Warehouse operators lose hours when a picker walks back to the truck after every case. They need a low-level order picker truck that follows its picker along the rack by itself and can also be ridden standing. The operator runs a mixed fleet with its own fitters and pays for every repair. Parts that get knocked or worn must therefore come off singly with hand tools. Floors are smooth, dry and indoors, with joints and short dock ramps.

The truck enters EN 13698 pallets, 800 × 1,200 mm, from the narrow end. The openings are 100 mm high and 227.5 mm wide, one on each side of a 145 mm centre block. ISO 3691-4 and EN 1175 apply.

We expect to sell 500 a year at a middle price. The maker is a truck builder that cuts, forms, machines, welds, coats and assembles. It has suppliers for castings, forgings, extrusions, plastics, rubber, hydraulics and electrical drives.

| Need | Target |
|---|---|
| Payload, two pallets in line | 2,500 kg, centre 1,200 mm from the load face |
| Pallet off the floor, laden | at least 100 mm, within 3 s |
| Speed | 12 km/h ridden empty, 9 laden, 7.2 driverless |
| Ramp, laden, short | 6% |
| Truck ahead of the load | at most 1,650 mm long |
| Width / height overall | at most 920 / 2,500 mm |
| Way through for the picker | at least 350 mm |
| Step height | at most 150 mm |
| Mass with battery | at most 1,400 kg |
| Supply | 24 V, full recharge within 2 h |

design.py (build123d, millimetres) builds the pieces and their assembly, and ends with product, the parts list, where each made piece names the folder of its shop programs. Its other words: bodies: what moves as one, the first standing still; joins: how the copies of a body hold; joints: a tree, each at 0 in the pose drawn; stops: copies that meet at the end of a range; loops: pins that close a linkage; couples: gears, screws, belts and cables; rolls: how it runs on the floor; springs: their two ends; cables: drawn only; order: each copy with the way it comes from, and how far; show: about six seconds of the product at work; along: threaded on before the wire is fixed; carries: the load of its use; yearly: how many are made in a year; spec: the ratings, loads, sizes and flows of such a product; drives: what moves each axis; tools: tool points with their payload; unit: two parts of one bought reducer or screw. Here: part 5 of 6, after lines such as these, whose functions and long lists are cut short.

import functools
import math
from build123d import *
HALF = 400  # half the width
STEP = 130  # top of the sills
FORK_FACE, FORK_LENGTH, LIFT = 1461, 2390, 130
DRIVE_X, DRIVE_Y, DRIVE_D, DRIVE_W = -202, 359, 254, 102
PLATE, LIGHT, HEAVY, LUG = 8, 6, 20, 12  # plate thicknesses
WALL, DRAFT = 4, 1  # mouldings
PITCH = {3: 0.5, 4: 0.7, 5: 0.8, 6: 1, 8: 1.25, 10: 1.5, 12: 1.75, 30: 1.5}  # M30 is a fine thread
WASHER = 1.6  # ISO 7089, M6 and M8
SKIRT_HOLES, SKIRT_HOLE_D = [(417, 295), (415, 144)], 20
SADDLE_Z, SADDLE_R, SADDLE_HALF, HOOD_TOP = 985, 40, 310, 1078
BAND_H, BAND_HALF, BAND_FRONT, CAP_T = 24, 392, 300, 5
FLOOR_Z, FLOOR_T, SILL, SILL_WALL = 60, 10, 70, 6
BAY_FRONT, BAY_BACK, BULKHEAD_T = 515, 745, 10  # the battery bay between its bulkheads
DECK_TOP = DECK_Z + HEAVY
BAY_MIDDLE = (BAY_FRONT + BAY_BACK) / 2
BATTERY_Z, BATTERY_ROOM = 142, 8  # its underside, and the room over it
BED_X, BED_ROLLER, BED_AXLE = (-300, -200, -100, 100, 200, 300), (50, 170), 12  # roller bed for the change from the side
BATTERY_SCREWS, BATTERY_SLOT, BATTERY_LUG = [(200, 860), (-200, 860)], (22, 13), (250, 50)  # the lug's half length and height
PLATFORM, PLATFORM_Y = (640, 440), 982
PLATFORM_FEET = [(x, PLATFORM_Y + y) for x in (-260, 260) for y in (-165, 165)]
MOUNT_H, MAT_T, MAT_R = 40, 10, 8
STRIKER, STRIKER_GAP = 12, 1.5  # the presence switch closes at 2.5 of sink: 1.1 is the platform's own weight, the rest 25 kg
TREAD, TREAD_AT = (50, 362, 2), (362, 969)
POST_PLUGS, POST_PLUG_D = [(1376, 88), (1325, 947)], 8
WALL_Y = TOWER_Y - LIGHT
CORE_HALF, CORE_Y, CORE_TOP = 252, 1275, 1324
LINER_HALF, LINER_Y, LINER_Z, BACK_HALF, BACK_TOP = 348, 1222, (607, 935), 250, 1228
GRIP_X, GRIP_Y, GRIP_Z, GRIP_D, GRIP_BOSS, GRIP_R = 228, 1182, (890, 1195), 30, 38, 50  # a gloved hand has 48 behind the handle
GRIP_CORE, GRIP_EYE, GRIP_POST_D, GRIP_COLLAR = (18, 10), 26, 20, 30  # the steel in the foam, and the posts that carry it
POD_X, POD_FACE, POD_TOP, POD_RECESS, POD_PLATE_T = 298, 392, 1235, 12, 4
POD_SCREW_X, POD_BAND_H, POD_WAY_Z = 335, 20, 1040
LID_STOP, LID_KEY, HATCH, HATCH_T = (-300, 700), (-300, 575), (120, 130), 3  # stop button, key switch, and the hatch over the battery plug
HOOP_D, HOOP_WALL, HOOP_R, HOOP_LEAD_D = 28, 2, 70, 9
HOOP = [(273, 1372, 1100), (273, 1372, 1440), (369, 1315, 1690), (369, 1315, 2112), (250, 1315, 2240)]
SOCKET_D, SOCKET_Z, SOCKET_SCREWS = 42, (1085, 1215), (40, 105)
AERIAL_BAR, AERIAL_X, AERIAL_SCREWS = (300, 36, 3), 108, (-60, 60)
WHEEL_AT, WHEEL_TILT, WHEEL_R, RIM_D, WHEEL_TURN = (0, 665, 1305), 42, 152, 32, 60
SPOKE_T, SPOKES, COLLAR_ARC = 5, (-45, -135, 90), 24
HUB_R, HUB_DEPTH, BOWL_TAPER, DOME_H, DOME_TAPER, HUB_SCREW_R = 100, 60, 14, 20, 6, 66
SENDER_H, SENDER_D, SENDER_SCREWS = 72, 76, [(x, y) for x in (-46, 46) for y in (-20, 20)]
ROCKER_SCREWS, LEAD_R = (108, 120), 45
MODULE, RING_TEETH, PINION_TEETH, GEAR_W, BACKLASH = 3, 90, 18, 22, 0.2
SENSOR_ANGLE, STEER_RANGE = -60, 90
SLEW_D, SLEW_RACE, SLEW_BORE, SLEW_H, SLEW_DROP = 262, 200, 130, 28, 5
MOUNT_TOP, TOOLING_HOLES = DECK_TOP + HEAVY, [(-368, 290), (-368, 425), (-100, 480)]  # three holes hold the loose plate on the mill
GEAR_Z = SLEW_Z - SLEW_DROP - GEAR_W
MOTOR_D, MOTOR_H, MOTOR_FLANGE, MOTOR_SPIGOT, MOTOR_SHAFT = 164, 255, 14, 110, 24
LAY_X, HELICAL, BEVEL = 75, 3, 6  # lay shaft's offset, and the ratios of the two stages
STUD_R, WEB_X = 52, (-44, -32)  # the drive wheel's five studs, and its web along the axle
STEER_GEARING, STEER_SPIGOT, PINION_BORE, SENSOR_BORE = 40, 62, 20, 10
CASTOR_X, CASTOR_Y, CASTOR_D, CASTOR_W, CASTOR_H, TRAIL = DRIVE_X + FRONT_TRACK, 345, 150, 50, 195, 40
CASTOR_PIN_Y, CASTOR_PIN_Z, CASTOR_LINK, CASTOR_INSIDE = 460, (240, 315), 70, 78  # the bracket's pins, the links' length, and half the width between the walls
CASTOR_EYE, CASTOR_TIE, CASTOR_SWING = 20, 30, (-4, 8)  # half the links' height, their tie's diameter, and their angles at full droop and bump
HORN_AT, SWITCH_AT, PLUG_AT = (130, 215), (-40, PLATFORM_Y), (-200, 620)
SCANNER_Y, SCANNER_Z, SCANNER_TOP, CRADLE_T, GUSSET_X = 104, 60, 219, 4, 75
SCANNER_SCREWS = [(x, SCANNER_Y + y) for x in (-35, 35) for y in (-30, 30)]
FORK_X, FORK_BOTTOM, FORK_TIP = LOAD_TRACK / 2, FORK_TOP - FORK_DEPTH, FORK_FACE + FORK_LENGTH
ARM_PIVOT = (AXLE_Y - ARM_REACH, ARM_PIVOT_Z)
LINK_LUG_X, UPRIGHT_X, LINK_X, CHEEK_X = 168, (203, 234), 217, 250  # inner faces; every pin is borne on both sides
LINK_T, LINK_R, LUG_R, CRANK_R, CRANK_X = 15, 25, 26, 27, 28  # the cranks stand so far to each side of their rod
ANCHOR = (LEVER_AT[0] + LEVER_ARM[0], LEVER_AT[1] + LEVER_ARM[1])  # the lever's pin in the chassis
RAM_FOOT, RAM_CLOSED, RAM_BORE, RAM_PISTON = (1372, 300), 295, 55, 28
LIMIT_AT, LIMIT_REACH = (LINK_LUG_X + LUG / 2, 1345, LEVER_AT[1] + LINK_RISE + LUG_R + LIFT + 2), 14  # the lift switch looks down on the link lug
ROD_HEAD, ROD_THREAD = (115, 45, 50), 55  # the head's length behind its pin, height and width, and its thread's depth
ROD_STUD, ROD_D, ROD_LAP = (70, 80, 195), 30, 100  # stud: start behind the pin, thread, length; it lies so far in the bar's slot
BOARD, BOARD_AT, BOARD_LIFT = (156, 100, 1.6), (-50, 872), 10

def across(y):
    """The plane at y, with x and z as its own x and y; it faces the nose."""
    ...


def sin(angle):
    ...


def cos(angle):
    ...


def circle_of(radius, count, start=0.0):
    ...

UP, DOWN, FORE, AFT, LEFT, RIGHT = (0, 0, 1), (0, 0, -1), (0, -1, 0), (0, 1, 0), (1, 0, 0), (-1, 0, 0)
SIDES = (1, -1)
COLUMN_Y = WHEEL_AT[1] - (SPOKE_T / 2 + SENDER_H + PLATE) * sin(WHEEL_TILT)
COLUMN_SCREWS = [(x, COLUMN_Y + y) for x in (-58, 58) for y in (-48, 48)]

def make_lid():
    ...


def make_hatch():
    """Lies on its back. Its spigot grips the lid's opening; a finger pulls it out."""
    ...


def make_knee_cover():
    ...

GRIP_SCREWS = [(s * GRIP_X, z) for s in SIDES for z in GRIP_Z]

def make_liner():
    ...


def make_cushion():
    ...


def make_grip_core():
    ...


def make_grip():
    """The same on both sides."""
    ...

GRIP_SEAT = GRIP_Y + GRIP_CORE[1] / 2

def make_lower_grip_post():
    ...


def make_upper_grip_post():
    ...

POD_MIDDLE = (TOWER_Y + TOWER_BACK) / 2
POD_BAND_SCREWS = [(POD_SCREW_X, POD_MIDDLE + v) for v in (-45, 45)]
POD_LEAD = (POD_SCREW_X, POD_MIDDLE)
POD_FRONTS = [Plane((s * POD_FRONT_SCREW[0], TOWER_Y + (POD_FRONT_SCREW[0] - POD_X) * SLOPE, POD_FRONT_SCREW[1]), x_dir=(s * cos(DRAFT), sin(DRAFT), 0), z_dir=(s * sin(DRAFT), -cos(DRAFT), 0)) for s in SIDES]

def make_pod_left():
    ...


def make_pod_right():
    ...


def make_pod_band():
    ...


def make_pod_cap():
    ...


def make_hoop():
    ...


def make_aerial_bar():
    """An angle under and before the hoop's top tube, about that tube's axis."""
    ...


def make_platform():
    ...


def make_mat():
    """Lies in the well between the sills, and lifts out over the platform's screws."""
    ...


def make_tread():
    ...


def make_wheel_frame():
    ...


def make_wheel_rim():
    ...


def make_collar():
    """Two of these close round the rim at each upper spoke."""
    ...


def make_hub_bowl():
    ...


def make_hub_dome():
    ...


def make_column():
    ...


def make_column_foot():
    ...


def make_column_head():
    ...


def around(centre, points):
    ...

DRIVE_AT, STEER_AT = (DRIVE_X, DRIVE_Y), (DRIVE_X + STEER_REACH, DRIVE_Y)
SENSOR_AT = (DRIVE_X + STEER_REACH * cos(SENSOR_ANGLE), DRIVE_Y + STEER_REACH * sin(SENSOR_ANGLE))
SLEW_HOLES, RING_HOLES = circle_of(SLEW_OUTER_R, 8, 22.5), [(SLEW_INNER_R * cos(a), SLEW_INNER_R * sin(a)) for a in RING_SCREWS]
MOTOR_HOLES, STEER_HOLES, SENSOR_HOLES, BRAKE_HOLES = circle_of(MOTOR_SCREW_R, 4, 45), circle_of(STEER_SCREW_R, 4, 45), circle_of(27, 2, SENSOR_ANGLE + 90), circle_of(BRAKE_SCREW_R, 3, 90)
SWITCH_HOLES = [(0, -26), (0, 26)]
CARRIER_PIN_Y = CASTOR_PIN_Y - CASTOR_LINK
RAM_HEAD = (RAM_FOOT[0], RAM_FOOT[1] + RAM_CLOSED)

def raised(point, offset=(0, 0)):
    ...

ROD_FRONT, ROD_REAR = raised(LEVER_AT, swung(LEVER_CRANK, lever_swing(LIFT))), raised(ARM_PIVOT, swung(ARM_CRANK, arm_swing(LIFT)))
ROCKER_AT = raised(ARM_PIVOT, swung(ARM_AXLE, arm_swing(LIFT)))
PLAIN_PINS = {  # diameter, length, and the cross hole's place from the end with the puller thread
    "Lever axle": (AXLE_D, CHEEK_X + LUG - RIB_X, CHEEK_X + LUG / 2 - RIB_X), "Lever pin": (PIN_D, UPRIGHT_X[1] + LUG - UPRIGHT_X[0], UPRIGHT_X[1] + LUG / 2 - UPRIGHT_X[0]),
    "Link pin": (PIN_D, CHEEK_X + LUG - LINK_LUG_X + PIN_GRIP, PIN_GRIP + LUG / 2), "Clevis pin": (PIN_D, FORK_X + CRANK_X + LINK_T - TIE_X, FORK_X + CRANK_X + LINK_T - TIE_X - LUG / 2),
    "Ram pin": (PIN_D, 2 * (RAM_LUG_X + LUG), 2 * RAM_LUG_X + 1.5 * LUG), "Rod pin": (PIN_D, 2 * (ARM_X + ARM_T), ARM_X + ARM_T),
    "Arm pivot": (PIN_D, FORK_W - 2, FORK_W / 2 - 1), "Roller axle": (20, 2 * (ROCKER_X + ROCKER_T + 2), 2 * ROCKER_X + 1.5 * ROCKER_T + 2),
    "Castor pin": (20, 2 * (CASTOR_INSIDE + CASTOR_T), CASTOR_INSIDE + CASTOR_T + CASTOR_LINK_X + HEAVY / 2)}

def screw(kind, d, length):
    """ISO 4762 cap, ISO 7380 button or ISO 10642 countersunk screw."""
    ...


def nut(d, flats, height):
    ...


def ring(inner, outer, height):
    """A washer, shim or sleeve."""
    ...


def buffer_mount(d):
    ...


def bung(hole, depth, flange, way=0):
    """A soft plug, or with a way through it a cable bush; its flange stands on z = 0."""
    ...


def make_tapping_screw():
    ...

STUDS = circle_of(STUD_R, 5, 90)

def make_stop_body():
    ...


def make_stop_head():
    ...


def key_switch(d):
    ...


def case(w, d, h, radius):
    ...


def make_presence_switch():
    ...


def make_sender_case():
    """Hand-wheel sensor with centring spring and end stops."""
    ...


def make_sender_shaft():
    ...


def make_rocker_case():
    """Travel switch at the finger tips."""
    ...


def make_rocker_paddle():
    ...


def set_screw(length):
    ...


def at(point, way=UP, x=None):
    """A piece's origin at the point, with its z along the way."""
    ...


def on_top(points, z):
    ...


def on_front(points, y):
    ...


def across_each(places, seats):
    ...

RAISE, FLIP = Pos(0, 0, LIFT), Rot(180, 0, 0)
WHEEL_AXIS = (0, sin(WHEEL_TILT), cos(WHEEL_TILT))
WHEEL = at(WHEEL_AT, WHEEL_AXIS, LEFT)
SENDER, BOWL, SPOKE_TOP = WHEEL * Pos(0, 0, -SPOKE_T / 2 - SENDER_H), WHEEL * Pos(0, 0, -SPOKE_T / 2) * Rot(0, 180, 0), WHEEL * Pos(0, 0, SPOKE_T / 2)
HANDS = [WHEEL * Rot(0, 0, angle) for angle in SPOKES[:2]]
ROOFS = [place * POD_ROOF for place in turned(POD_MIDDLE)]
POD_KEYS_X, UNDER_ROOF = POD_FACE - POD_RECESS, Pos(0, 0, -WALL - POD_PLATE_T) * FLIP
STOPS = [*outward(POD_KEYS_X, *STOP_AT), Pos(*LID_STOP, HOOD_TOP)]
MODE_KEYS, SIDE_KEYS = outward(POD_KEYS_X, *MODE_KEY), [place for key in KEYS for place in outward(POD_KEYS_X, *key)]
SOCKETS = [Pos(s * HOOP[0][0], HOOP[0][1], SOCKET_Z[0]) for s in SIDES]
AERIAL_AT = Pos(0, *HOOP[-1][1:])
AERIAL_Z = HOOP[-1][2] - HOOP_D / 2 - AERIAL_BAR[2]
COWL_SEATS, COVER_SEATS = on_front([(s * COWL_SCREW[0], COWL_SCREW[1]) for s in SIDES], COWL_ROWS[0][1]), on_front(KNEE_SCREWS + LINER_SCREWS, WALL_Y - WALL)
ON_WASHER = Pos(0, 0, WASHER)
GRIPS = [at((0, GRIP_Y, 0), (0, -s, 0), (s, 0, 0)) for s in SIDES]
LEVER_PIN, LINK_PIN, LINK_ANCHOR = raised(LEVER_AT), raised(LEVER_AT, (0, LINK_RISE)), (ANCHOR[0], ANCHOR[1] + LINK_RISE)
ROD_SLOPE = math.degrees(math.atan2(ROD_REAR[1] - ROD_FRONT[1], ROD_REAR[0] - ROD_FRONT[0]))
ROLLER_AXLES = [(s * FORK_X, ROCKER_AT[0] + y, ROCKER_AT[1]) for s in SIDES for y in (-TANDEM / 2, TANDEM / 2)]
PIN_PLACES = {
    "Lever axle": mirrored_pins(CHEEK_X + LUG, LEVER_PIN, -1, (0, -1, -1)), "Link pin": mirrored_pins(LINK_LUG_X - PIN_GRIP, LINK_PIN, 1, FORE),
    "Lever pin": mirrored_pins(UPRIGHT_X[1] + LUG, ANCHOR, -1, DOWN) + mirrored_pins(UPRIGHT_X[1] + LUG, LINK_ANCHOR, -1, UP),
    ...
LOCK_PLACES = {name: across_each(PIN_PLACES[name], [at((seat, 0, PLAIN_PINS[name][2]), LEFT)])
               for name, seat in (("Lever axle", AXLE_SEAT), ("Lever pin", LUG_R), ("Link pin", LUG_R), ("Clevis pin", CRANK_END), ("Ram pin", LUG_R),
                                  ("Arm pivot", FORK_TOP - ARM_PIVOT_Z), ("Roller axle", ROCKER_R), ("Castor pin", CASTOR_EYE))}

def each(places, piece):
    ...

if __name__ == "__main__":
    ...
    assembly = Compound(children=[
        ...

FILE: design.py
        *each(on_top([(s * (HALF - SILL / 2), BAY_MIDDLE) for s in SIDES], STEP), screw("cap", 6, 8)),  # Door peg
        Pos() * make_lid(),  # Lid-1
        Pos(*PLUG_AT, HOOD_TOP + HATCH_T) * FLIP * make_hatch(),  # Hatch-1
        Pos(*LID_KEY, HOOD_TOP) * key_switch(19),  # Key switch-1
        Pos(*LID_KEY, HOOD_TOP - WALL) * FLIP * nut(19, 22, 3),  # Key switch nut-1
        *each(on_top(COLUMN_SCREWS, HOOD_TOP - WALL), ring(8.4, 12, WALL)),  # Column spacer
        Pos(0, COLUMN_Y, HOOD_TOP) * make_column_foot(),  # Column foot-1
        Pos(0, COLUMN_Y, HOOD_TOP + PLATE) * make_column(),  # Column-1
        SENDER * Pos(0, 0, -PLATE) * make_column_head(),  # Column head-1
        *each(on_top(COLUMN_SCREWS, HOOD_TOP + PLATE), screw("cap", 8, 20)),  # Column screw
        SENDER * make_sender_case(),  # Sender case-1
        SENDER * make_sender_shaft(),  # Sender shaft-1
        *each(across_each([SENDER], on_top(SENDER_SCREWS, LIGHT)), screw("button", 6, 12)),  # Sender screw
        WHEEL * make_wheel_frame(),  # Wheel frame-1
        WHEEL * make_wheel_rim(),  # Wheel rim-1
        *each(across_each([SPOKE_TOP], on_top(circle_of(18, 3, 90), 0)), screw("button", 6, 12)),  # Wheel screw
        *each(across_each(HANDS, [Pos(), FLIP]), make_collar()),  # Collar
        *each(HANDS, make_rocker_case()),  # Travel switch
        *each(HANDS, make_rocker_paddle()),  # Travel paddle
        *each(across_each(HANDS, [Pos(x, 0, SPOKE_T / 2) for x in ROCKER_SCREWS]), screw("button", 5, 12)),  # Switch screw
        BOWL * make_hub_bowl(),  # Hub bowl-1
        *each(across_each([BOWL], on_top(circle_of(HUB_SCREW_R, 3), HUB_DEPTH)), screw("cap", 5, 65)),  # Bowl screw
        SPOKE_TOP * make_hub_dome(),  # Hub dome-1
        *each(across_each([SPOKE_TOP], on_top(circle_of(HUB_SCREW_R, 3), DOME_H)), screw("button", 5, 25)),  # Dome screw
        SPOKE_TOP * Pos(0, 0, DOME_H) * case(96, 60, 9, 8),  # Display-1
        # platform
        *each(on_top(PLATFORM_FEET, FLOOR_Z + FLOOR_T), buffer_mount(30)),  # Platform mount
        Pos(*SWITCH_AT, FLOOR_Z + FLOOR_T) * make_presence_switch(),  # Presence switch-1
        *each(on_top(around(SWITCH_AT, SWITCH_HOLES), FLOOR_Z + FLOOR_T + 4), screw("cap", 6, 12)),  # Presence screw
        Pos(0, PLATFORM_Y, FLOOR_Z + FLOOR_T + MOUNT_H) * make_platform(),  # Platform-1
        *each(on_top(PLATFORM_FEET, FLOOR_Z + FLOOR_T + MOUNT_H + PLATE), screw("sunk", 8, 16)),  # Platform screw
        Pos(*SWITCH_AT, FLOOR_Z + FLOOR_T + MOUNT_H + PLATE) * set_screw(STRIKER),  # Striker-1
        Pos(0, PLATFORM_Y, FLOOR_Z + FLOOR_T + MOUNT_H + PLATE) * make_mat(),  # Mat-1
        *each([Pos(s * TREAD_AT[0], TREAD_AT[1], STEP) for s in SIDES], make_tread()),  # Tread
        # backrest
        Pos() * make_knee_cover(),  # Knee cover-1
        Pos() * make_liner(),  # Liner-1
        *each(COVER_SEATS, ring(6.4, 12, WASHER)),  # Cover washer
        *each(across_each(COVER_SEATS, [ON_WASHER]), screw("button", 6, 12)),  # Cover screw
        across(LINER_Y).location * make_cushion(),  # Cushion-1
        *each(GRIPS, make_grip_core()),  # Grip core
        *each(GRIPS, make_grip()),  # Grip
        *each(on_front(GRIP_SCREWS[::2], WALL_Y), make_lower_grip_post()),  # Lower grip post
        *each(on_front(GRIP_SCREWS[1::2], CORE_Y), make_upper_grip_post()),  # Upper grip post
        *each(on_front(GRIP_SCREWS[::2], GRIP_SEAT - GRIP_CORE[1]), screw("cap", 8, 70)),  # Lower grip screw
        *each(on_front(GRIP_SCREWS[1::2], GRIP_SEAT - GRIP_CORE[1]), screw("cap", 8, 110)),  # Upper grip screw
        *each(on_front(GRIP_SCREWS, GRIP_Y - GRIP_D / 2 - 1), bung(GRIP_POST_D + 0.8, 2.5, GRIP_EYE)),  # Grip cap
        Pos() * make_pod_left(),  # Left pod-1
        Pos() * make_pod_right(),  # Right pod-1
        *each(STOPS, make_stop_body()),  # Stop body
        *each(STOPS, make_stop_head()),  # Stop head
        *each(across_each(STOPS, [FLIP * Pos(0, 0, WALL)]), nut(22, 25, 3)),  # Stop nut
        *each(MODE_KEYS, key_switch(19)),  # Mode key
        *each(across_each(MODE_KEYS, [FLIP * Pos(0, 0, WALL)]), nut(19, 22, 3)),  # Mode key nut
        *each(SIDE_KEYS, key_switch(16)),  # Side key
        *each(across_each(SIDE_KEYS, [FLIP * Pos(0, 0, WALL)]), nut(16, 19, 2.5)),  # Side key nut
        *each(ROOFS, make_pod_band()),  # Pod band
        *each(across_each(ROOFS, [Pos(POD_FACE - 28, POD_MIDDLE, WALL)]), case(12, 120, 4, 2)),  # Pod lamp
        *each(across_each(ROOFS, [Pos(0, 0, POD_BAND_H)]), make_pod_cap()),  # Pod cap
        *each(across_each(ROOFS, on_top(POD_BAND_SCREWS, POD_BAND_H + CAP_T)), screw("button", 6, 40)),  # Pod screw
        *each([front.location for front in POD_FRONTS], ring(6.4, 12, WASHER)),  # Pod washer
        *each([front.location * ON_WASHER for front in POD_FRONTS], screw("button", 6, 12)),  # Pod front screw
        *each(across_each(ROOFS, [UNDER_ROOF * Pos(x, -y) for x, y in POD_BAND_SCREWS]), nut(6, 11, 5)),  # Pod nut
        *each(across_each(ROOFS, [UNDER_ROOF * Pos(POD_LEAD[0], -POD_LEAD[1])]), bung(12, POD_PLATE_T, 16, 8)),  # Roof bush
        Pos() * make_hoop(),  # Hoop-1
        *each(across_each(SOCKETS, [at((0, HOOP_D / 2 + 8, z), AFT) for z in SOCKET_SCREWS]), set_screw(8)),  # Hoop screw
        AERIAL_AT * make_aerial_bar(),  # Aerial bar-1
        *each(across_each([AERIAL_AT], on_front([(x, 0) for x in AERIAL_SCREWS], -HOOP_D / 2 - AERIAL_BAR[2])), make_tapping_screw()),  # Aerial screw
        *each([Pos(s * AERIAL_X, HOOP[-1][1] + 3, AERIAL_Z) * FLIP for s in SIDES], case(76, 32, 12, 10)),  # Aerial
    ])


# ================================================================ the list of pieces
STEEL, MILD, ALUMINIUM, PIN_STEEL = "structural steel S355", "mild steel S235", "aluminium 5052-H32", "alloy steel 42CrMo4"
SILVER, GRAPHITE, BLACK_PAINT, ZINC = "#c4c7ca paint", "#45484c paint", "#202124 paint", "zinc steel"
ORANGE, DARK, BLACK, GREY, RED = "#f58508 plastic", "#4b4e53 plastic", "#232426 plastic", "#a9adb2 plastic", "#d8201c plastic"


def many(name, *numbers):
    """Copies by their numbers or, with one number, all up to it."""
    return [f"{name}-{k}" for k in (numbers if len(numbers) > 1 else range(1, numbers[0] + 1))]


def one(*names):
    return [f"{name}-1" for name in names]


def made(material, finish, *names, **words):
    return {name: {"folder": name.lower().replace(" ", "_"), "material": material, "finish": finish, **words} for name in names}


def standard(label, *names):
    return {name: {"bought": label} for name in names}


def bought(label, parts, threads=None):
    """A bought unit: for each of its parts the material, finish and grams, and the threads of its first."""
    entries = {name: {"bought": label, "material": material, "finish": finish, "grams": grams} for name, (material, finish, grams) in parts.items()}
    if threads:
        entries[next(iter(parts))]["threads"] = threads
    return entries


def steel(label, grams, *names, finish=ZINC, threads=None):
    return {name: bought(label, {name: ("steel", finish, grams)}, threads)[name] for name in names}

def thread(d, point, way, depth, male=False, pitch=None):
    return {"male": male, "d": d, "pitch": pitch or PITCH[d], "from": list(point), "to": [p + depth * w for p, w in zip(point, way)]}


def blind(d, points, z, depth, way=DOWN):
    return [thread(d, (x, y, z), way, depth) for x, y in points]


CONTROLS = {  # name as sold, finish, grams
    "Inverter": ("AC traction inverter 24 V 350 A, CAN, key input with precharge, safe torque off", BLACK, 2700), "Steering drive": ("steering servo controller 24 V 50 A, PL d, two-channel hand-wheel and angle inputs, safe torque off, CAN, key input", BLACK, 700),
    "Main contactor": ("DC contactor 24 V 250 A with mirror contact", BLACK, 650), "Pump contactor": ("DC contactor 24 V 150 A", BLACK, 450), "Fuse block": ("fuse holder with strip fuse 48 V 250 A", BLACK, 150),
    "Branch fuses": ("two-way fuse holder with fuses 32 V 50 A and 20 A", BLACK, 140), "Converter": ("isolated DC/DC converter 24 V to 24 V 100 W", "aluminium", 400),
    "Safety controller": ("safety controller 24 V, two channels, PL d, CAN, encoder and analogue inputs, isolated inputs and potential-free outputs with off-delay", "#f2c200 plastic", 550),
    "Computer": ("fanless embedded computer 24 V 35 W, isolated CAN, Ethernet, 8 isolated high-side outputs", BLACK_PAINT, 1400), "Radio unit": ("radio location receiver 24 V 3 W", GREY, 250)}

PIECES = {
    **made(MILD, SILVER, "Left cowl seat", "Right cowl seat", "Core", "Crest", "Pod plate", "Nose panel", "Cowl bracket", "Door", "Door hook", "Guard", "Aerial bar"),
    **made(MILD, GRAPHITE, "Castor carrier", "Castor bracket", "Head carrier", "Cradle", "Tip rim"),
    **made(STEEL, SILVER, "Floor", "Sill", "Front bulkhead", "Rear bulkhead", "Battery rail", "Drive plate", "Nose gusset", "Level bar", "Lip", "Left skirt", "Right skirt", "Groove floor",
           "Side panel", "Top plate", "Bridge", "Hoop", "Door bar", "Tower wall", "Upright", "Beam", "Ram lug", "Left post", "Right post", "Post web", "Knee", "Foot plate", "Shelf", "Core lid", "Hoop socket", "Door cup", "Guard bar", "Heel wall",
           "Filler plate", "Battery stop", "Battery guide", "Sill end", "Platform stop", "Switch lug", "Pod lug", "Inner guard bar", "Guard eye"),
    **made(STEEL, GRAPHITE, "Blade", "Doubler", "Pivot boss", "Pivot lug", "Pivot bridge", "Tip plate", "Cheek", "Link lug", "Heel rib", "Heel bar", "Heel lug", "Lever hub", "Lever web", "Lever tie", "Lever arm", "Lever crank", "Lever keeper", "Upper link",
           "Rod bar", "Rod tongue", "Rod eye", "Arm plate", "Arm cheek", "Arm tie", "Rocker plate", "Mounting plate", "Castor link", "Castor tie", "Spring seat", "Spring cap", "Head post", "Tracker shelf"),
    **made(STEEL, GRAPHITE, "Rod stud", threads=[thread(ROD_D, (0, 0, ROD_STUD[2]), DOWN, ROD_STUD[1], male=True)]),
    **made(PIN_STEEL, GRAPHITE, "Rod head", threads=[thread(ROD_D, (-ROD_HEAD[0], 0, ROD_HEAD[2] / 2), LEFT, ROD_THREAD)]),
    **made(STEEL, BLACK_PAINT, "Column", "Column foot", "Column head", "Platform", "Wheel frame", "Lower grip post", "Upper grip post"),
    **made(STEEL, "steel", "Grip core", "Roller spacer"),
    **made(PIN_STEEL, "steel", *PLAIN_PINS, "Trunnion"),
    **made("case-hardening steel 16MnCr5", "steel", "Ring gear", "Pinion"),
    **made("acetal (POM)", BLACK, "Sensor gear", "Skid"),
    **made("spring steel", "steel", "Castor spring", "Level spring"),
    **made(ALUMINIUM, "aluminium", "Rack"),
    **made(ALUMINIUM, "#5a5d62 paint", "Head cap", "Pod cap"),
    **made("ABS", SILVER, "Cowl", "Badge panel"),
    **made("ABS", ORANGE, "Hood"),
    **made("ABS", DARK, "Head housing", "Lid", "Left pod", "Right pod"), **made("ABS", "#5a5d62 plastic", "Name plate"),
    **made("ABS", BLACK, "Liner", "Knee cover", "Hub bowl", "Hub dome"),
    **made("ABS", GREY, "Collar"),
    **made("PC", ORANGE, "Light band", "Pod band"),
    **made("rubber EPDM", "#3c3e42 rubber", "Centre pad", "Strip pad", "Corner pad"),
    **made("rubber NBR", "black rubber", "Mat", "Tread", "Hatch"),
    **made("foam", BLACK, "Cushion", "Wheel rim", "Grip"),
    **made("FR4", "green plastic", "Interface board"),
    **bought("wheel drive gearbox 18:1, helical and spiral bevel, oil-filled", {
        "Gearbox housing": ("cast iron", GRAPHITE, 16500), "Input pinion": ("steel", "steel", 380), "Lay shaft": ("steel", "steel", 1700), "Wheel shaft": ("steel", "steel", 4200), "Large cup": ("steel", "steel", 170),
        "Large cone": ("steel", "steel", 260), "Small cup": ("steel", "steel", 60), "Small cone": ("steel", "steel", 100), "Shaft seal": ("rubber", "black rubber", 25)}, blind(10, RING_HOLES, GEAR_Z, 20)),
    **bought("drive wheel 254 x 102, polyurethane on iron, five holes", {"Drive rim": ("cast iron", BLACK_PAINT, 6800), "Drive tyre": ("polyurethane", "#c98a2b plastic", 1950)}),
    **bought("load roller 85 x 80, cast polyurethane bonded on steel, for two bearings 6204", {"Roller core": ("steel", "steel", 1400), "Roller tyre": ("polyurethane", "#c98a2b plastic", 170)}),
    **bought("heavy conveyor roller 50 x 170 on ball bearings, axle 12, 240 kg", {"Bed roller": ("steel", ZINC, 620), "Bed axle": ("steel", ZINC, 170)}),
    **bought("sealed four-point slewing ring 130 x 262 x 33, centring 204 H7", {"Slewing outer ring": ("steel", "steel", 5300), "Slewing inner ring": ("steel", "steel", 3900)}, blind(10, SLEW_HOLES, SLEW_H, SLEW_H)),
    **bought("three-phase traction motor 24 V 3 kW with two-channel encoder and winding sensor", {"Traction stator": ("aluminium", "aluminium", 16000), "Traction rotor": ("steel", "steel", 8500)}, blind(8, BRAKE_HOLES, MOTOR_H, 16)),
    **bought("spring-applied brake 24 V 40 W 32 N m", {"Brake magnet": ("steel", ZINC, 5200), "Brake disc": ("steel", "steel", 600)}),
    **bought(f"steering motor 24 V 400 W with planetary gearbox {STEER_GEARING}:1 and encoder", {"Steering shaft": ("steel", "steel", 500), "Steering motor": ("aluminium", BLACK_PAINT, 5200)}, blind(8, [(0, 0)], 0.5, 21.5, UP)),
    **bought("multi-turn steering angle sensor 24 V, two channels", {"Sensor shaft": ("steel", "steel", 110), "Angle sensor": ("aluminium", "aluminium", 160)}, blind(4, [(0, 0)], 0.5, 13.5, UP)),
    **bought("heavy swivel castor 150 x 50, polyurethane, plate 135 x 108", {"Castor plate": ("steel", ZINC, 1400), "Castor fork": ("steel", ZINC, 2000), "Castor wheel": ("cast iron", BLACK_PAINT, 2300), "Castor tyre": ("polyurethane", "#c98a2b plastic", 330)}),
    **bought("hydraulic cylinder 55/30 x 130, single-acting, 200 bar", {"Cylinder barrel": ("steel", BLACK_PAINT, 3300), "Cylinder rod": ("steel", "chrome", 2000)}),
    # Laden, the stroke takes 130 bar in the mean; the relief valve opens at 180 bar, 42.8 kN. A flow limiter behind the lowering valve gives 68 mm/s down.
    **bought("hydraulic power pack 24 V 2.2 kW, 9 l/min, with check, relief and lowering valves and pressure sensor", {"Oil tank": ("plastic", "#e6e2d4 plastic", 2400), "Pump block": ("aluminium", "aluminium", 3000), "Pump motor": ("steel", BLACK_PAINT, 8000)}),
    **bought("lithium battery 24 V 205 Ah in steel tray, with management board on CAN, protection, thermistors and 320 A plug", {"Battery": ("steel", GRAPHITE, 401500), "Battery plug": ("plastic", BLACK, 500)},
             [thread(10, (x, BAY_BACK - BAY_MIDDLE, z - BATTERY_Z), FORE, 22) for x, z in BATTERY_SCREWS]),
    **bought("safety laser scanner 24 V 7 W, 270 degrees", {"Scanner": ("aluminium", "#f2c200 paint", 1000), "Scanner window": ("PC", BLACK, 150)}, blind(6, [(x, y - SCANNER_Y) for x, y in SCANNER_SCREWS], SCANNER_TOP, 10)),
    **bought("tracking laser scanner 24 V 4 W, 270 degrees", {"Tracking laser": ("aluminium", BLACK_PAINT, 220), "Tracker hood": ("PC", RED, 60)}, blind(6, [(-18, 0), (18, 0)], 0, 10, UP)),
    **bought("hand-wheel sender 24 V, two channels, self-centring", {"Sender shaft": ("steel", "steel", 330), "Sender case": ("aluminium", BLACK_PAINT, 650)}, blind(6, circle_of(18, 3, 90), SENDER_H, 10.5)),
    **bought("handle switch 24 V: travel rocker with Hall sensor, and keys for lift, lower and horn", {"Travel switch": ("plastic", BLACK, 150), "Travel paddle": ("plastic", ORANGE, 15)}, blind(5, [(x, 0) for x in ROCKER_SCREWS], -SPOKE_T / 2, 10)),
    **bought("mushroom stop switch 24 V, latching, 2 NC, yellow collar, for a 22 mm hole", {"Stop body": ("plastic", "#f2d000 plastic", 35), "Stop head": ("plastic", RED, 15)}, [thread(22, (0, 0, 0), DOWN, 14, True, 1)]),
    **bought("push button 19 mm 24 V, lit", {"Mode key": ("plastic", ORANGE, 14)}, [thread(19, (0, 0, 0), DOWN, 22, True, 1)]),
    **bought("key switch 19 mm 24 V", {"Key switch": ("steel", "chrome", 40)}, [thread(19, (0, 0, 0), DOWN, 22, True, 1)]),
    **bought("push button 16 mm 24 V", {"Side key": ("plastic", GREY, 10)}, [thread(16, (0, 0, 0), DOWN, 22, True, 1)]),
    **{name: bought(label, {name: ("plastic", finish, grams)})[name] for name, (label, finish, grams) in CONTROLS.items()},
    **bought("colour display 3.5 inch 24 V, CAN", {"Display": ("plastic", BLACK, 90)}),
    **bought("LED strip 24 V 9 W, amber", {"Head lamp": ("plastic", "#fff1d0 plastic", 40)}),
    **bought("LED strip 24 V 2 W, amber", {"Pod lamp": ("plastic", "#fff1d0 plastic", 8)}),
    **bought("flat aerial 2.4 GHz, self-adhesive", {"Aerial": ("plastic", "#dfe1e3 plastic", 35)}),
    **bought("charging socket 24 V 160 A with pilot contacts and sprung cap", {"Charging socket": ("plastic", BLACK, 260)}),
    **bought("disc horn 24 V 1.5 A", {"Horn": ("steel", BLACK_PAINT, 280)}),
    **bought("plunger safety switch 24 V, 2 NO, 1 mm to switch, 7 mm overtravel", {"Presence switch": ("plastic", BLACK, 60)}),
    **steel("inductive switch M12x1 24 V, range 4 mm, with lock nut", 30, "Lift switch", threads=[thread(12, (0, 0, 0), DOWN, LIMIT_REACH + LIGHT, True, 1)]),
    **{name: bought(f"rubber buffer mount {size} M8, stud 10 mm and tapped hole", {name: ("rubber", "black rubber", grams)}, [thread(8, (0, 0, 0), DOWN, 10, True), thread(8, (0, 0, MOUNT_H), DOWN, 11)])[name]
       for name, size, grams in (("Pack mount", "40 x 40, 55 Shore A,", 95), ("Platform mount", "30 x 40, 43 Shore A,", 55))},  # a driver of 50 kg sinks the platform 2.7
    **{name: bought(label, {name: ("rubber", "black rubber", grams)})[name] for name, label, grams in (
        ("Guard plug", "EPDM tube plug 16 mm", 3), ("Grip cap", "EPDM blanking plug 21 mm", 2), ("Large bush", "EPDM grommet, hole 24, bore 20", 2), ("Small bush", "EPDM grommet, hole 12, bore 8", 1), ("Wheel bush", "EPDM grommet, hole 16, bore 12", 1),
        ("Roof bush", "EPDM grommet, hole 12, bore 8, for 4 mm sheet", 1), ("Hoop bush", "EPDM grommet, hole 9, bore 5", 1), ("Duct bush", "EPDM grommet, hole 36, bore 30", 5),
        ("Power liner", "EPDM oval grommet 110 x 36", 9), ("Riser liner", "EPDM oval grommet 80 x 32", 4))},
    **{name: bought(f"EPDM blanking plug {d} mm, light grey", {name: ("rubber", "#c4c7ca rubber", grams)})[name] for name, d, grams in (("Hole plug", SKIRT_HOLE_D, 4), ("Post plug", POST_PLUG_D, 1), ("Panel plug", POST_PLUG_D, 1))},
    **{name: bought("self-adhesive EPDM sponge strip 12 x 5, 95 long", {name: ("foam", "black rubber", 3)})[name] for name in ("Left cowl buffer", "Right cowl buffer")},
    **steel("thin nut DIN 439 M30x1.5", 110, "Lock nut", threads=blind(ROD_D, [(0, 0)], 15, 15)),
    **steel("slotted spring pin ISO 8752 6 x 40", 5, "Spring pin", finish="blackened spring steel"),
    **standard("ISO4017 M12x70", "Jack screw"), **standard("ISO4035 M12", "Jack nut"), **standard("TAPPING 4.8x9.5", "Aerial screw"), **steel("large washer ISO 7093 M10", 12, "Battery washer"),
    **steel("wheel nut M14 x 1.5", 25, "Wheel nut", threads=[thread(14, (0, 0, 0), UP, 12.8, pitch=1.5)]),
    **steel("thin panel nut M22x1, hexagon 25, 3 thick", 4, "Stop nut", threads=[thread(22, (0, 0, 0), UP, 3, pitch=1)]),
    **steel("thin panel nut M19x1, hexagon 22, 3 thick", 3, "Mode key nut", "Key switch nut", threads=[thread(19, (0, 0, 0), UP, 3, pitch=1)]),
    **steel("thin panel nut M16x1, hexagon 19, 2.5 thick", 2, "Side key nut", threads=[thread(16, (0, 0, 0), UP, 2.5, pitch=1)]),
    **steel("hexagon standoff M3 x 10, male and female", 2, "Standoff", threads=[thread(3, (0, 0, 0), DOWN, 6, True), thread(3, (0, 0, BOARD_LIFT), DOWN, 7)]),
    **steel("weld nut DIN 929 M8", 5, "Cradle nut", threads=blind(8, [(0, 0)], 6.5, 6.5)), **steel("weld nut DIN 929 M6", 3, "Level nut", "Pod nut", threads=blind(6, [(0, 0)], 5, 5)),
    **steel("spacer sleeve 8.4 x 12 x 4", 2, "Column spacer"), **standard("ISO4762 M6x8", "Door peg"),
    **steel("parallel key DIN 6885 6 x 6 x 16", 4, "Pinion key", finish="steel"), **steel("parallel key DIN 6885 3 x 3 x 16", 1, "Sensor key", finish="steel"),
    **steel("large washer ISO 7093 M8", 6, "Pinion washer"), **steel("large washer 4.3 x 15 x 1", 1, "Sensor washer"),
    **standard("ISO7089 M6", "Cowl washer", "Cover washer", "Pod washer"), **standard("ISO7089 M8", "Hood washer", "Name plate washer"),
    **steel("shim ring DIN 988 20 x 28 x 1", 2, "Roller shim", finish="steel"), **steel("shim ring DIN 988 25 x 35 x 1.8", 7, "Lever shim", "Arm shim", finish="steel"),
    **steel("shim ring DIN 988 40 x 50 x 1.8", 10, "Axle shim", finish="steel"),
    **steel("wrapped composite bush 40 x 44 x 40", 80, "Shaft bush", finish="bronze"),
    **steel("wrapped composite bush 25 x 28 x 15", 14, "Lever bush", "Link bush", finish="bronze"),
    **steel("wrapped composite bush 25 x 28 x 25", 24, "Rod bush", "Arm bush", finish="bronze"),
    **steel("wrapped composite bush 20 x 23 x 10", 8, "Castor bush", finish="bronze"),
    **steel("wrapped composite bush 20 x 23 x 15", 11, "Rocker bush", finish="bronze"),
    **steel("spacer sleeve 6.6 x 12 x 7.5", 5, "Pivot spacer", finish="steel"),
    **standard("BEARING 6204", "Bearing outer", "Bearing inner"),
    **standard("ISO7040 M10", "Castor nut"),
    **standard("ISO4026 M8x8", "Hoop screw"), **standard("ISO4026 M8x12", "Striker"),
    # Medium thread locker goes on the striker and on the screws of drive, steering, gears, castor, pins, handles, pads and skids.
    **standard("ISO4762 M6x25", "Lever axle screw", "Lever pin screw", "Link pin screw", "Ram pin screw"), **standard("ISO4762 M6x30", "Clevis pin screw"), **standard("ISO4762 M6x20", "Roller axle screw", "Castor pin screw", "Sensor screw"), **standard("ISO10642 M6x25", "Arm pivot screw"),
    **standard("ISO4762 M3x6", "Board screw"), **standard("ISO4762 M5x12", "Unit screw"), **standard("ISO4762 M6x12", "Scanner screw", "Presence screw"),
    **standard("ISO4762 M6x60", "Level screw"), **standard("ISO4762 M8x110", "Upper grip screw"), **standard("ISO4762 M12x40", "Mounting screw"), **standard("ISO4762 M4x12", "Sensor gear screw"),
    **standard("ISO4762 M8x16", "Pack screw", "Horn screw", "Carrier screw"), **standard("ISO4762 M8x20", "Pinion screw", "Rack screw", "Cradle screw", "Door screw", "Column screw"), **standard("ISO4762 M8x25", "Steering screw"),
    **standard("ISO4762 M8x70", "Brake screw", "Lower grip screw"), **standard("ISO4762 M10x25", "Panel screw"), **standard("ISO4762 M10x30", "Motor screw"), **standard("ISO4762 M10x35", "Castor screw"), **standard("ISO4762 M10x45", "Slewing screw"),
    **standard("ISO4762 M10x55", "Ring screw"), **standard("ISO7380 M10x25", "Battery screw", "Bracket screw"), **standard("ISO10642 M8x16", "Platform screw"), **standard("ISO10642 M8x30", "Skid screw"),
    **standard("ISO7380 M5x12", "Switch screw", "Socket screw"), **standard("ISO7380 M5x25", "Dome screw"), **standard("ISO4762 M5x65", "Bowl screw"),
    **standard("ISO7380 M6x12", "Cowl screw", "Tracker screw", "Sender screw", "Wheel screw", "Cover screw", "Pod front screw"), **standard("ISO7380 M6x35", "Cap screw"), **standard("ISO7380 M6x40", "Pod screw"),
    **standard("ISO7380 M8x16", "Strip screw", "Hood screw", "Crest screw", "Name plate screw"), **standard("ISO7380 M8x20", "Pad screw"), **standard("ISO7380 M8x25", "Corner screw"),
}
PIECES["Wheel shaft"]["threads"] = [thread(14, (WEB_X[1], y, DRIVE_D / 2 + z), RIGHT, 29, True, 1.5) for y, z in STUDS]

# ================================================================ what moves as one
HANDED = {"left": 1, "right": 2}


def pair(name, k):
    """The k-th two copies."""
    return many(name, 2 * k - 1, 2 * k)


BODIES = {
    "frame": one("Floor"),
    "steering": [*one("Slewing inner ring", "Ring gear", "Gearbox housing", "Large cup", "Small cup", "Shaft seal"), *many("Ring screw", 6)],
    "drive wheel": [*one("Wheel shaft", "Large cone", "Small cone", "Drive rim", "Drive tyre"), *many("Wheel nut", 5)],
    "lay shaft": one("Lay shaft"),
    "traction rotor": one("Traction rotor", "Input pinion", "Brake disc"),
    "steering pinion": one("Steering shaft", "Pinion key", "Pinion", "Pinion washer", "Pinion screw"),
    "sensor gear": one("Sensor shaft", "Sensor key", "Sensor gear", "Sensor washer", "Sensor gear screw"),
    "castor carrier": [*one("Castor carrier", "Castor plate", "Spring seat"), *many("Castor bush", 4), *many("Castor screw", 4), *many("Castor nut", 4)],
    **{f"{name} castor link": [f"Castor tie-{k}", *pair("Castor link", k), *many("Castor pin", k, k + 2), *many("Castor pin screw", k, k + 2)] for k, name in enumerate(("lower", "upper"), 1)},
    "castor fork": one("Castor fork"),
    "castor wheel": one("Castor wheel", "Castor tyre"),
    "lever": [*one("Lever tie"), *many("Lever crank", 4), *many("Shaft bush", 4), *[copy for name in ("Lever hub", "Lever web", "Lever arm", "Lever keeper", "Lever bush", "Clevis pin", "Clevis pin screw") for copy in many(name, 2)]],
    "forks": [*one("Heel wall", "Guard"), "Heel bar-3", "Ram pin-2", "Ram pin screw-2", *[copy for name in ("Doubler", "Pivot boss", "Pivot lug", "Arm shim", "Axle shim", "Guard eye") for copy in many(name, 4)],
              *[copy for name in ("Blade", "Tip plate", "Tip rim", "Cheek", "Link lug", "Heel rib", "Heel bar", "Heel lug", "Guard bar", "Inner guard bar", "Guard plug", "Link pin", "Link pin screw", "Lever axle",
                                  "Lever axle screw", "Arm pivot", "Arm pivot screw", "Pivot spacer", "Pivot bridge") for copy in many(name, 2)]],
    "cylinder barrel": one("Cylinder barrel"),
    "cylinder rod": one("Cylinder rod"),
    "hand wheel": [*one("Sender shaft", "Wheel frame", "Wheel rim", "Hub bowl", "Hub dome", "Display", "Wheel bush"), *many("Collar", 4), *many("Switch screw", 4), *many("Travel switch", 2), *many("Travel paddle", 2),
                   *many("Wheel screw", 3), *many("Bowl screw", 3), *many("Dome screw", 3)],
}
for hand, k in HANDED.items():
    BODIES[f"{hand} link"] = [f"Upper link-{k}", *pair("Link bush", k)]
    BODIES[f"{hand} rod"] = [*[f"{name}-{k}" for name in ("Rod bar", "Rod stud", "Rod tongue", "Rod eye", "Rod head", "Lock nut", "Rod pin", "Spring pin")], *pair("Rod bush", k)]
    BODIES[f"{hand} arm"] = [*pair("Arm plate", k), *pair("Arm cheek", k), f"Arm tie-{k}", *pair("Arm bush", 2 * k - 1), *pair("Arm bush", 2 * k), *pair("Rocker bush", k)]
    BODIES[f"{hand} rocker"] = [copy for name in ("Rocker plate", "Trunnion", "Roller axle", "Roller axle screw", "Roller spacer") for copy in pair(name, k)] + [copy for name in ("Bearing inner", "Roller shim") for n in (2 * k - 1, 2 * k) for copy in pair(name, n)]
for n in range(1, 5):
    BODIES[f"roller {n}"] = [f"Roller core-{n}", f"Roller tyre-{n}", *pair("Bearing outer", n)]


def joined(how, base, *copies):
    return [[copy, base, how] for copy in copies]


def paired(how, name, base, count, each=1):
    """Each copy of the base with as many copies of the other."""
    return [[f"{name}-{k + 1}", f"{base}-{k // each + 1}", how] for k in range(count)]


JOINS = [
    *joined("weld", "Floor-1", *many("Sill", 2), *many("Battery rail", 2), *many("Platform stop", 2), *one("Front bulkhead", "Rear bulkhead", "Tower wall")),
    *[join for sill in many("Sill", 2) for join in joined("weld", sill, *one("Front bulkhead", "Rear bulkhead", "Tower wall"))],
    *joined("weld", "Front bulkhead-1", *one("Drive plate", "Left skirt", "Right skirt", "Top plate", "Bridge"), *many("Battery guide", 2), *many("Side panel", 2), *many("Filler plate", 2), *many("Door bar", 2)),
    *joined("weld", "Rear bulkhead-1", "Bridge-1", "Battery stop-1", "Battery guide-3", *many("Door bar", 2)), *[join for rail in many("Battery rail", 2) for join in joined("rests", rail, *many("Bed axle", len(BED_X)))],
    *joined("weld", "Drive plate-1", *one("Left skirt", "Right skirt"), *many("Filler plate", 2), *many("Nose gusset", 2)),
    *joined("weld", "Lip-1", *many("Nose gusset", 2), *one("Left skirt", "Right skirt")), *joined("weld", "Level bar-1", *many("Nose gusset", 2)),
    *joined("weld", "Left skirt-1", "Groove floor-1", "Left cowl seat-1"), *joined("weld", "Right skirt-1", "Groove floor-2", "Right cowl seat-1"),
    *[[f"{hand} cowl buffer-1", f"{hand} cowl seat-1", "glue"] for hand in ("Left", "Right")],
    ["Switch lug-1", "Upright-1", "weld"], *joined("weld", "Tower wall-1", *many("Upright", 4), *many("Ram lug", 2), *one("Beam", "Left post", "Right post", "Shelf")), *joined("weld", "Beam-1", *many("Upright", 2), *many("Ram lug", 2)),
    *joined("weld", "Left post-1", "Knee-1", "Foot plate-1", "Sill-1"), *joined("weld", "Right post-1", "Knee-2", "Foot plate-2", "Sill-2"), *paired("weld", "Knee", "Sill", 2),
    *[join for k, post in enumerate(one("Left post", "Right post"), 1) for join in joined("weld", post, f"Post web-{k}", f"Sill end-{k}")], *paired("weld", "Foot plate", "Sill", 2), *paired("weld", "Foot plate", "Post web", 2),
    *[join for name in ("Sill", "Knee", "Foot plate", "Post web") for join in paired("weld", "Sill end", name, 2)], *paired("weld", "Post web", "Knee", 2),
    *joined("weld", "Shelf-1", *many("Upright", 4), *many("Pod plate", 2), *one("Left post", "Right post", "Core")), *joined("weld", "Core-1", "Core lid-1", *many("Hoop socket", 2)), *paired("weld", "Pod lug", "Pod plate", 2),
    *joined("press", "Left skirt-1", *many("Hole plug", 1, 3)), *joined("press", "Right skirt-1", *many("Hole plug", 2, 4)), *joined("press", "Left post-1", *many("Post plug", 1, 3)), *joined("press", "Right post-1", *many("Post plug", 2, 4)),
    *paired("press", "Panel plug", "Side panel", 2), *paired("press", "Grip cap", "Grip", 4, 2),
    *[[f"Large bush-{k}", wall, "press"] for k, wall in enumerate(["Core-1", "Core-1", *many("Pod plate", 2), "Bridge-1", "Head carrier-1", "Head carrier-1"], 1)],
    *[[f"Duct bush-{k}", wall, "press"] for k, wall in enumerate(one("Drive plate", "Drive plate", "Front bulkhead", "Front bulkhead", "Rear bulkhead", "Rear bulkhead", "Shelf"), 1)],
    ["Power liner-1", "Front bulkhead-1", "press"], *joined("press", "Tower wall-1", *many("Riser liner", 2)), *paired("press", "Roof bush", "Pod plate", 2), ["Hoop bush-1", "Hoop-1", "press"],
    ["Small bush-1", "Head carrier-1", "press"], ["Wheel bush-1", "Wheel frame-1", "press"],
    *joined("press", "Guard-1", *many("Guard plug", 2)), *joined("weld", "Cradle-1", *many("Cradle nut", 2), "Level nut-1"), *paired("weld", "Pod nut", "Pod plate", 4, 2), *paired("weld", "Pod plate", "Hoop socket", 2),
    ["Spring seat-1", "Castor carrier-1", "weld"], *paired("weld", "Castor link", "Castor tie", 4, 2),
    *joined("press", "Castor carrier-1", *many("Castor bush", 4)), *joined("press", "Castor bracket-1", *many("Castor bush", 5, 6, 7, 8)),
    ["Castor tyre-1", "Castor wheel-1", "glue"],  # cast on by the castor's maker
    ["Battery plug-1", "Battery-1", "press"],  # pushed in by hand and held by its contact springs
    *joined("weld", "Heel wall-1", *[copy for name in ("Blade", "Cheek", "Link lug", "Heel rib", "Heel bar", "Heel lug", "Guard bar", "Inner guard bar") for copy in many(name, 2)], "Guard-1"),
    *joined("weld", "Guard-1", *many("Guard bar", 2), *many("Inner guard bar", 2), *many("Guard eye", 4)), *joined("weld", "Heel bar-2", *many("Inner guard bar", 2)),
    *[join for bar in many("Heel bar", 2) for join in joined("weld", bar, *many("Heel rib", 2), *many("Heel lug", 2))], *joined("weld", "Heel bar-3", "Heel wall-1", *many("Heel rib", 2)),
    *paired("weld", "Doubler", "Blade", 4, 2), *[[f"Doubler-{n}", plate, "weld"] for n, plate in enumerate(("Cheek-1", "Heel rib-1", "Heel rib-2", "Cheek-2"), 1)],
    *paired("weld", "Tip plate", "Blade", 2), *paired("weld", "Tip rim", "Tip plate", 2), *paired("weld", "Cheek", "Blade", 2), *paired("weld", "Heel rib", "Blade", 2), *paired("weld", "Pivot boss", "Doubler", 4), *paired("weld", "Pivot spacer", "Blade", 2),
    *paired("weld", "Pivot boss", "Blade", 4, 2), *paired("weld", "Pivot lug", "Blade", 4, 2), *paired("weld", "Pivot lug", "Pivot bridge", 4, 2), *paired("weld", "Doubler", "Pivot bridge", 4, 2), *paired("weld", "Pivot bridge", "Blade", 2),
    *paired("weld", "Lever arm", "Lever hub", 2), *paired("weld", "Lever crank", "Lever hub", 4, 2), *paired("weld", "Lever web", "Lever hub", 2), *paired("weld", "Lever keeper", "Lever hub", 2), *joined("weld", "Lever tie-1", *many("Lever web", 2)), *paired("press", "Shaft bush", "Lever hub", 4, 2),
    *paired("press", "Lever bush", "Lever arm", 2), *paired("press", "Link bush", "Upper link", 4, 2),
    *paired("weld", "Rod stud", "Rod bar", 2), *paired("weld", "Rod tongue", "Rod bar", 2), *paired("weld", "Rod eye", "Rod tongue", 2), *paired("press", "Rod bush", "Rod head", 4, 2), *paired("press", "Spring pin", "Rod pin", 2), *paired("press", "Spring pin", "Rod eye", 2),
    *paired("weld", "Arm cheek", "Arm tie", 4, 2), *paired("weld", "Arm plate", "Arm cheek", 4), *paired("press", "Arm bush", "Arm plate", 8, 2), *paired("press", "Rocker bush", "Arm plate", 4),
    *paired("press", "Trunnion", "Rocker plate", 4), *paired("press", "Bearing outer", "Roller core", 8, 2),
    *joined("weld", "Nose panel-1", *many("Cowl bracket", 2)), ["Badge panel-1", "Hood-1", "glue"], *joined("weld", "Head carrier-1", *many("Head post", 4), *many("Tracker shelf", 2)), ["Head lamp-1", "Light band-1", "glue"],
    *paired("weld", "Door cup", "Door", 2), *paired("weld", "Door hook", "Door", 2), ["Hatch-1", "Lid-1", "press"],
    *joined("weld", "Column-1", *one("Column foot", "Column head")), ["Wheel rim-1", "Wheel frame-1", "overmould"], *joined("glue", "Wheel rim-1", *many("Collar", 4)), ["Display-1", "Hub dome-1", "glue"],
    ["Mat-1", "Platform-1", "rests"], *paired("glue", "Tread", "Sill", 2), ["Cushion-1", "Liner-1", "glue"], *paired("overmould", "Grip", "Grip core", 2), *paired("glue", "Pod lamp", "Pod band", 2), *joined("glue", "Aerial bar-1", *many("Aerial", 2)),
]


def hinge(name, on, point, axis=LEFT, moves=None, **words):
    return {"name": name, "type": "hinge", "on": on, "moves": moves or name, "at": list(point), "axis": list(axis), **words}


def loop(first, second, point):
    return {"between": [first, second], "at": list(point), "axis": list(LEFT)}


DRIVE_AXLE = (*DRIVE_AT, DRIVE_D / 2)
JOINTS = [
    hinge("steer", "frame", (*DRIVE_AT, DECK_TOP), UP, "steering", range=[-STEER_RANGE, STEER_RANGE]),
    hinge("traction", "steering", DRIVE_AXLE, LEFT, "drive wheel"),
    hinge("lay shaft", "steering", (DRIVE_X + LAY_X, DRIVE_Y, GEAR_Z - 60), UP),
    hinge("traction rotor", "steering", (*DRIVE_AT, GEAR_Z), UP),  # its bearings are in the fixed stator, on the steering axis; counted from the gearbox
    hinge("steering pinion", "frame", (*STEER_AT, MOUNT_TOP), UP),
    hinge("sensor gear", "frame", (*SENSOR_AT, MOUNT_TOP), UP),
    hinge("lower castor link", "frame", (CASTOR_X, CASTOR_PIN_Y, CASTOR_PIN_Z[0]), RIGHT, range=list(CASTOR_SWING)),  # it droops only where the floor falls away
    hinge("upper castor link", "frame", (CASTOR_X, CASTOR_PIN_Y, CASTOR_PIN_Z[1]), RIGHT, range=list(CASTOR_SWING)),
    hinge("castor carrier", "lower castor link", (CASTOR_X, CARRIER_PIN_Y, CASTOR_PIN_Z[0]), range=list(CASTOR_SWING)),
    hinge("castor swivel", "castor carrier", (CASTOR_X, CASTOR_Y, CASTOR_H - 20), UP, "castor fork"),
    hinge("castor wheel", "castor fork", (CASTOR_X, CASTOR_Y + TRAIL, CASTOR_D / 2)),
    hinge("cylinder foot", "frame", (0, *RAM_FOOT), LEFT, "cylinder barrel"),
    {"name": "lift", "type": "slide", "on": "cylinder barrel", "moves": "cylinder rod", "at": [0, RAM_FOOT[0], RAM_FOOT[1] + 220], "axis": list(UP), "range": [-LIFT, 0]},
    hinge("lever", "frame", (0, *ANCHOR)),
    hinge("fork heel", "lever", (0, *LEVER_PIN), LEFT, "forks"),
    hinge("hand wheel", "frame", WHEEL_AT, WHEEL_AXIS, range=[-WHEEL_TURN, WHEEL_TURN], holds_by=one("Sender case", "Sender shaft")),  # the sender's spring returns it to the middle
]
# The linkage's hinges have no range of their own: the cylinder's stroke swings the lever 69 and the wheel arms 67 degrees.
LOOPS = [loop("cylinder rod", "forks", (0, *raised(RAM_HEAD))), loop("upper castor link", "castor carrier", (CASTOR_X, CARRIER_PIN_Y, CASTOR_PIN_Z[1]))]
for (hand, k), s in zip(HANDED.items(), SIDES):
    JOINTS += [hinge(f"{hand} link", "frame", (s * (LINK_X + LINK_T / 2), *LINK_ANCHOR)), hinge(f"{hand} rod", "lever", (s * FORK_X, *ROD_FRONT)),
               hinge(f"{hand} arm", "forks", (s * FORK_X, *raised(ARM_PIVOT))), hinge(f"{hand} rocker", f"{hand} arm", (s * FORK_X, *ROCKER_AT)),
               *[hinge(f"roller {n}", f"{hand} rocker", ROLLER_AXLES[n - 1]) for n in (2 * k - 1, 2 * k)]]
    LOOPS += [loop(f"{hand} link", "forks", (s * (LINK_X + LINK_T / 2), *LINK_PIN)), loop(f"{hand} rod", f"{hand} arm", (s * FORK_X, *ROD_REAR))]


# ================================================================ order of assembly
def put(copies, way=None, travel=None, **words):
    step = {"put": [copies] if isinstance(copies, str) else copies, **words}
    return {**step, "from": list(way), "travel": travel} if way else step


def group(name, *steps):
    return {"group": name, "steps": list(steps)}


def sideways(name, travel, first=1, way=1):
    """A copy from the left and the next from the right; way -1 takes both from the middle."""
    return [put(f"{name}-{first + k}", (s * way, 0, 0), travel) for k, s in enumerate(SIDES)]


def axis_of(place, length=1):
    return [round(v * length, 4) for v in Plane(place).z_dir]


def locked(name, numbers, *onward, lift=26):
    """Pins along their own axes, each with its lock screw; both come the same way onward."""
    return [step for n in numbers for step in (put(f"{name}-{n}", path=[axis_of(PIN_PLACES[name][n - 1], -PLAIN_PINS[name][1] - 8), *onward]), put(f"{name} screw-{n}", path=[axis_of(LOCK_PLACES[name][n - 1], lift), *onward]))]


def over(height):
    """A way in from the nose, so high above the place."""
    return [[0, 0, height], [0, -500, 0]]


def tilted(angle, s=1):
    return (s * sin(angle), 0, cos(angle))


WHEEL_UNDER = tuple(-v for v in WHEEL_AXIS)
CHASSIS_STEPS = [
    # The ram lugs are reamed on the bare beam, and the uprights on the bare tower: nothing stands in the tool's line yet.
    group("ram beam", put("Beam-1"), put(many("Ram lug", 2), AFT, 100)),
    group("tower", put("Tower wall-1"), put("@ram beam", AFT, 100), put(many("Upright", 4), AFT, 200), put("Switch lug-1", RIGHT, 20), put("Shelf-1", UP, 30)),
    put("Floor-1"), *sideways("Sill", 80), put("Front bulkhead-1", FORE, 30), put("Rear bulkhead-1", UP, 80), put(many("Battery rail", 2) + many("Platform stop", 2), UP, 70), put(["Battery stop-1", "Battery guide-3"], FORE, 20), put(many("Battery guide", 2), AFT, 20),
    put("Drive plate-1", FORE, 30), put(many("Nose gusset", 2), DOWN, 30), put("Level bar-1", FORE, 170), put("Lip-1", DOWN, 30), put("Left skirt-1", LEFT, 100), put("Right skirt-1", RIGHT, 100),
    *sideways("Groove floor", 20), put(one("Left cowl seat", "Right cowl seat"), UP, 100), *sideways("Filler plate", 30), *sideways("Side panel", 30), put("Top plate-1", UP, 30), put(many("Door bar", 2), UP, 90), put("Bridge-1", UP, 40),
    put("@tower", UP, 80), put(many("Knee", 2), UP, 20), put(many("Sill end", 2), AFT, 20), put("Left post-1", LEFT, 100), put("Right post-1", RIGHT, 100),
    *sideways("Post web", 45, 1, -1), put(many("Foot plate", 2), DOWN, 30), put("Core-1", UP, 120), put("Core lid-1", UP, 30), put("Crest-1", UP, 30), put(many("Crest screw", 2), UP, 25), put(many("Hoop socket", 2), AFT, 80), put(many("Pod plate", 2), UP, 320), put(many("Pod nut", 4), DOWN, 20),
    *sideways("Pod lug", 20), *sideways("Post plug", 20), *sideways("Post plug", 20, 3), *sideways("Panel plug", 20), put(one("Left cowl buffer", "Right cowl buffer"), UP, 30),
    *sideways("Hole plug", 20), *sideways("Hole plug", 20, 3), put(many("Skid", 2), DOWN, 30), put(many("Skid screw", 4), DOWN, 40),
    *[put(f"Large bush-{k}", path=[[-12 * s, 0, 0], [0, 120, 0]]) for k, s in enumerate(SIDES, 1)], *sideways("Large bush", 100, 3), put("Large bush-5", DOWN, 110),
    *[put(pair("Duct bush", k), way, 25) for k, way in enumerate((UP, FORE, AFT), 1)], put("Duct bush-7", DOWN, 25), put("Power liner-1", AFT, 25), put(many("Riser liner", 2), FORE, 25), put(many("Roof bush", 2), DOWN, 20),
]
DRIVE_STEPS = [
    group("drive unit", put(one("Gearbox housing", "Input pinion", "Lay shaft", "Wheel shaft", "Large cup", "Large cone", "Small cup", "Small cone", "Shaft seal")), put(one("Drive rim", "Drive tyre"), RIGHT, 110),
          put(many("Wheel nut", 5), RIGHT, 25), put("Ring gear-1", UP, 50), put(one("Slewing inner ring", "Slewing outer ring"), UP, 40), put(many("Ring screw", 6), UP, 70),
          put("Mounting plate-1", UP, 20), put(many("Slewing screw", 8), UP, 55)),
    put("@drive unit", path=over(460)), put(many("Mounting screw", 6), path=over(240)), put(one("Traction stator", "Traction rotor"), UP, 90), put(many("Motor screw", 4), path=over(300)), put(one("Brake magnet", "Brake disc"), UP, 40), put(many("Brake screw", 3), UP, 80),
    group("steering unit", put(one("Steering motor", "Steering shaft")), put("Pinion key-1", (cos(180 / PINION_TEETH), sin(180 / PINION_TEETH), 0), 10), put("Pinion-1", DOWN, 30), put("Pinion washer-1", DOWN, 10), put("Pinion screw-1", DOWN, 30)),
    put("@steering unit", UP, 100), put(many("Steering screw", 4), UP, 30), put(one("Angle sensor", "Sensor shaft"), UP, 90), put(many("Sensor screw", 2), UP, 25),
    put("Sensor key-1", path=[[10 * cos(180 / PINION_TEETH), 10 * sin(180 / PINION_TEETH), 0], [0, 0, -30]]), put("Sensor gear-1", DOWN, 30), put("Sensor washer-1", DOWN, 10), put("Sensor gear screw-1", DOWN, 20),
    *[group(f"castor link {k}", put(f"Castor tie-{k}"), *sideways("Castor link", 20, 2 * k - 1)) for k in (1, 2)],
    group("castor bracket", put("Castor bracket-1"), *sideways("Castor bush", 15, 5), *sideways("Castor bush", 15, 7)),
    group("castor", put("Castor carrier-1"), put("Spring seat-1", UP, 20), *sideways("Castor bush", 15), *sideways("Castor bush", 15, 3), put(one("Castor plate", "Castor fork", "Castor wheel", "Castor tyre"), DOWN, 20), put(many("Castor screw", 4), UP, 40),
          *[put(pair("Castor nut", k), path=[[0, 0, -19], [x, 0, 0]]) for k, x in ((1, -80), (2, 80))], *[put(f"@castor link {k}", AFT, 60) for k in (1, 2)], *locked("Castor pin", [1, 2]),
          put("@castor bracket", AFT, 80), *locked("Castor pin", [3, 4]), put("Castor spring-1", UP, 30), put("Spring cap-1", UP, 30)),
    # The jack screw is driven down only when the bracket is fast, and is backed off before the bracket is loosened.
    put("@castor", path=[[-35, 0, 0], [0, 0, -350]]), put(many("Bracket screw", 4), AFT, 35), put("Jack nut-1", UP, 20), put("Jack screw-1", UP, 80),
]
FORK_STEPS, ALONG_ROD = [], (0, -cos(ROD_SLOPE), -sin(ROD_SLOPE))
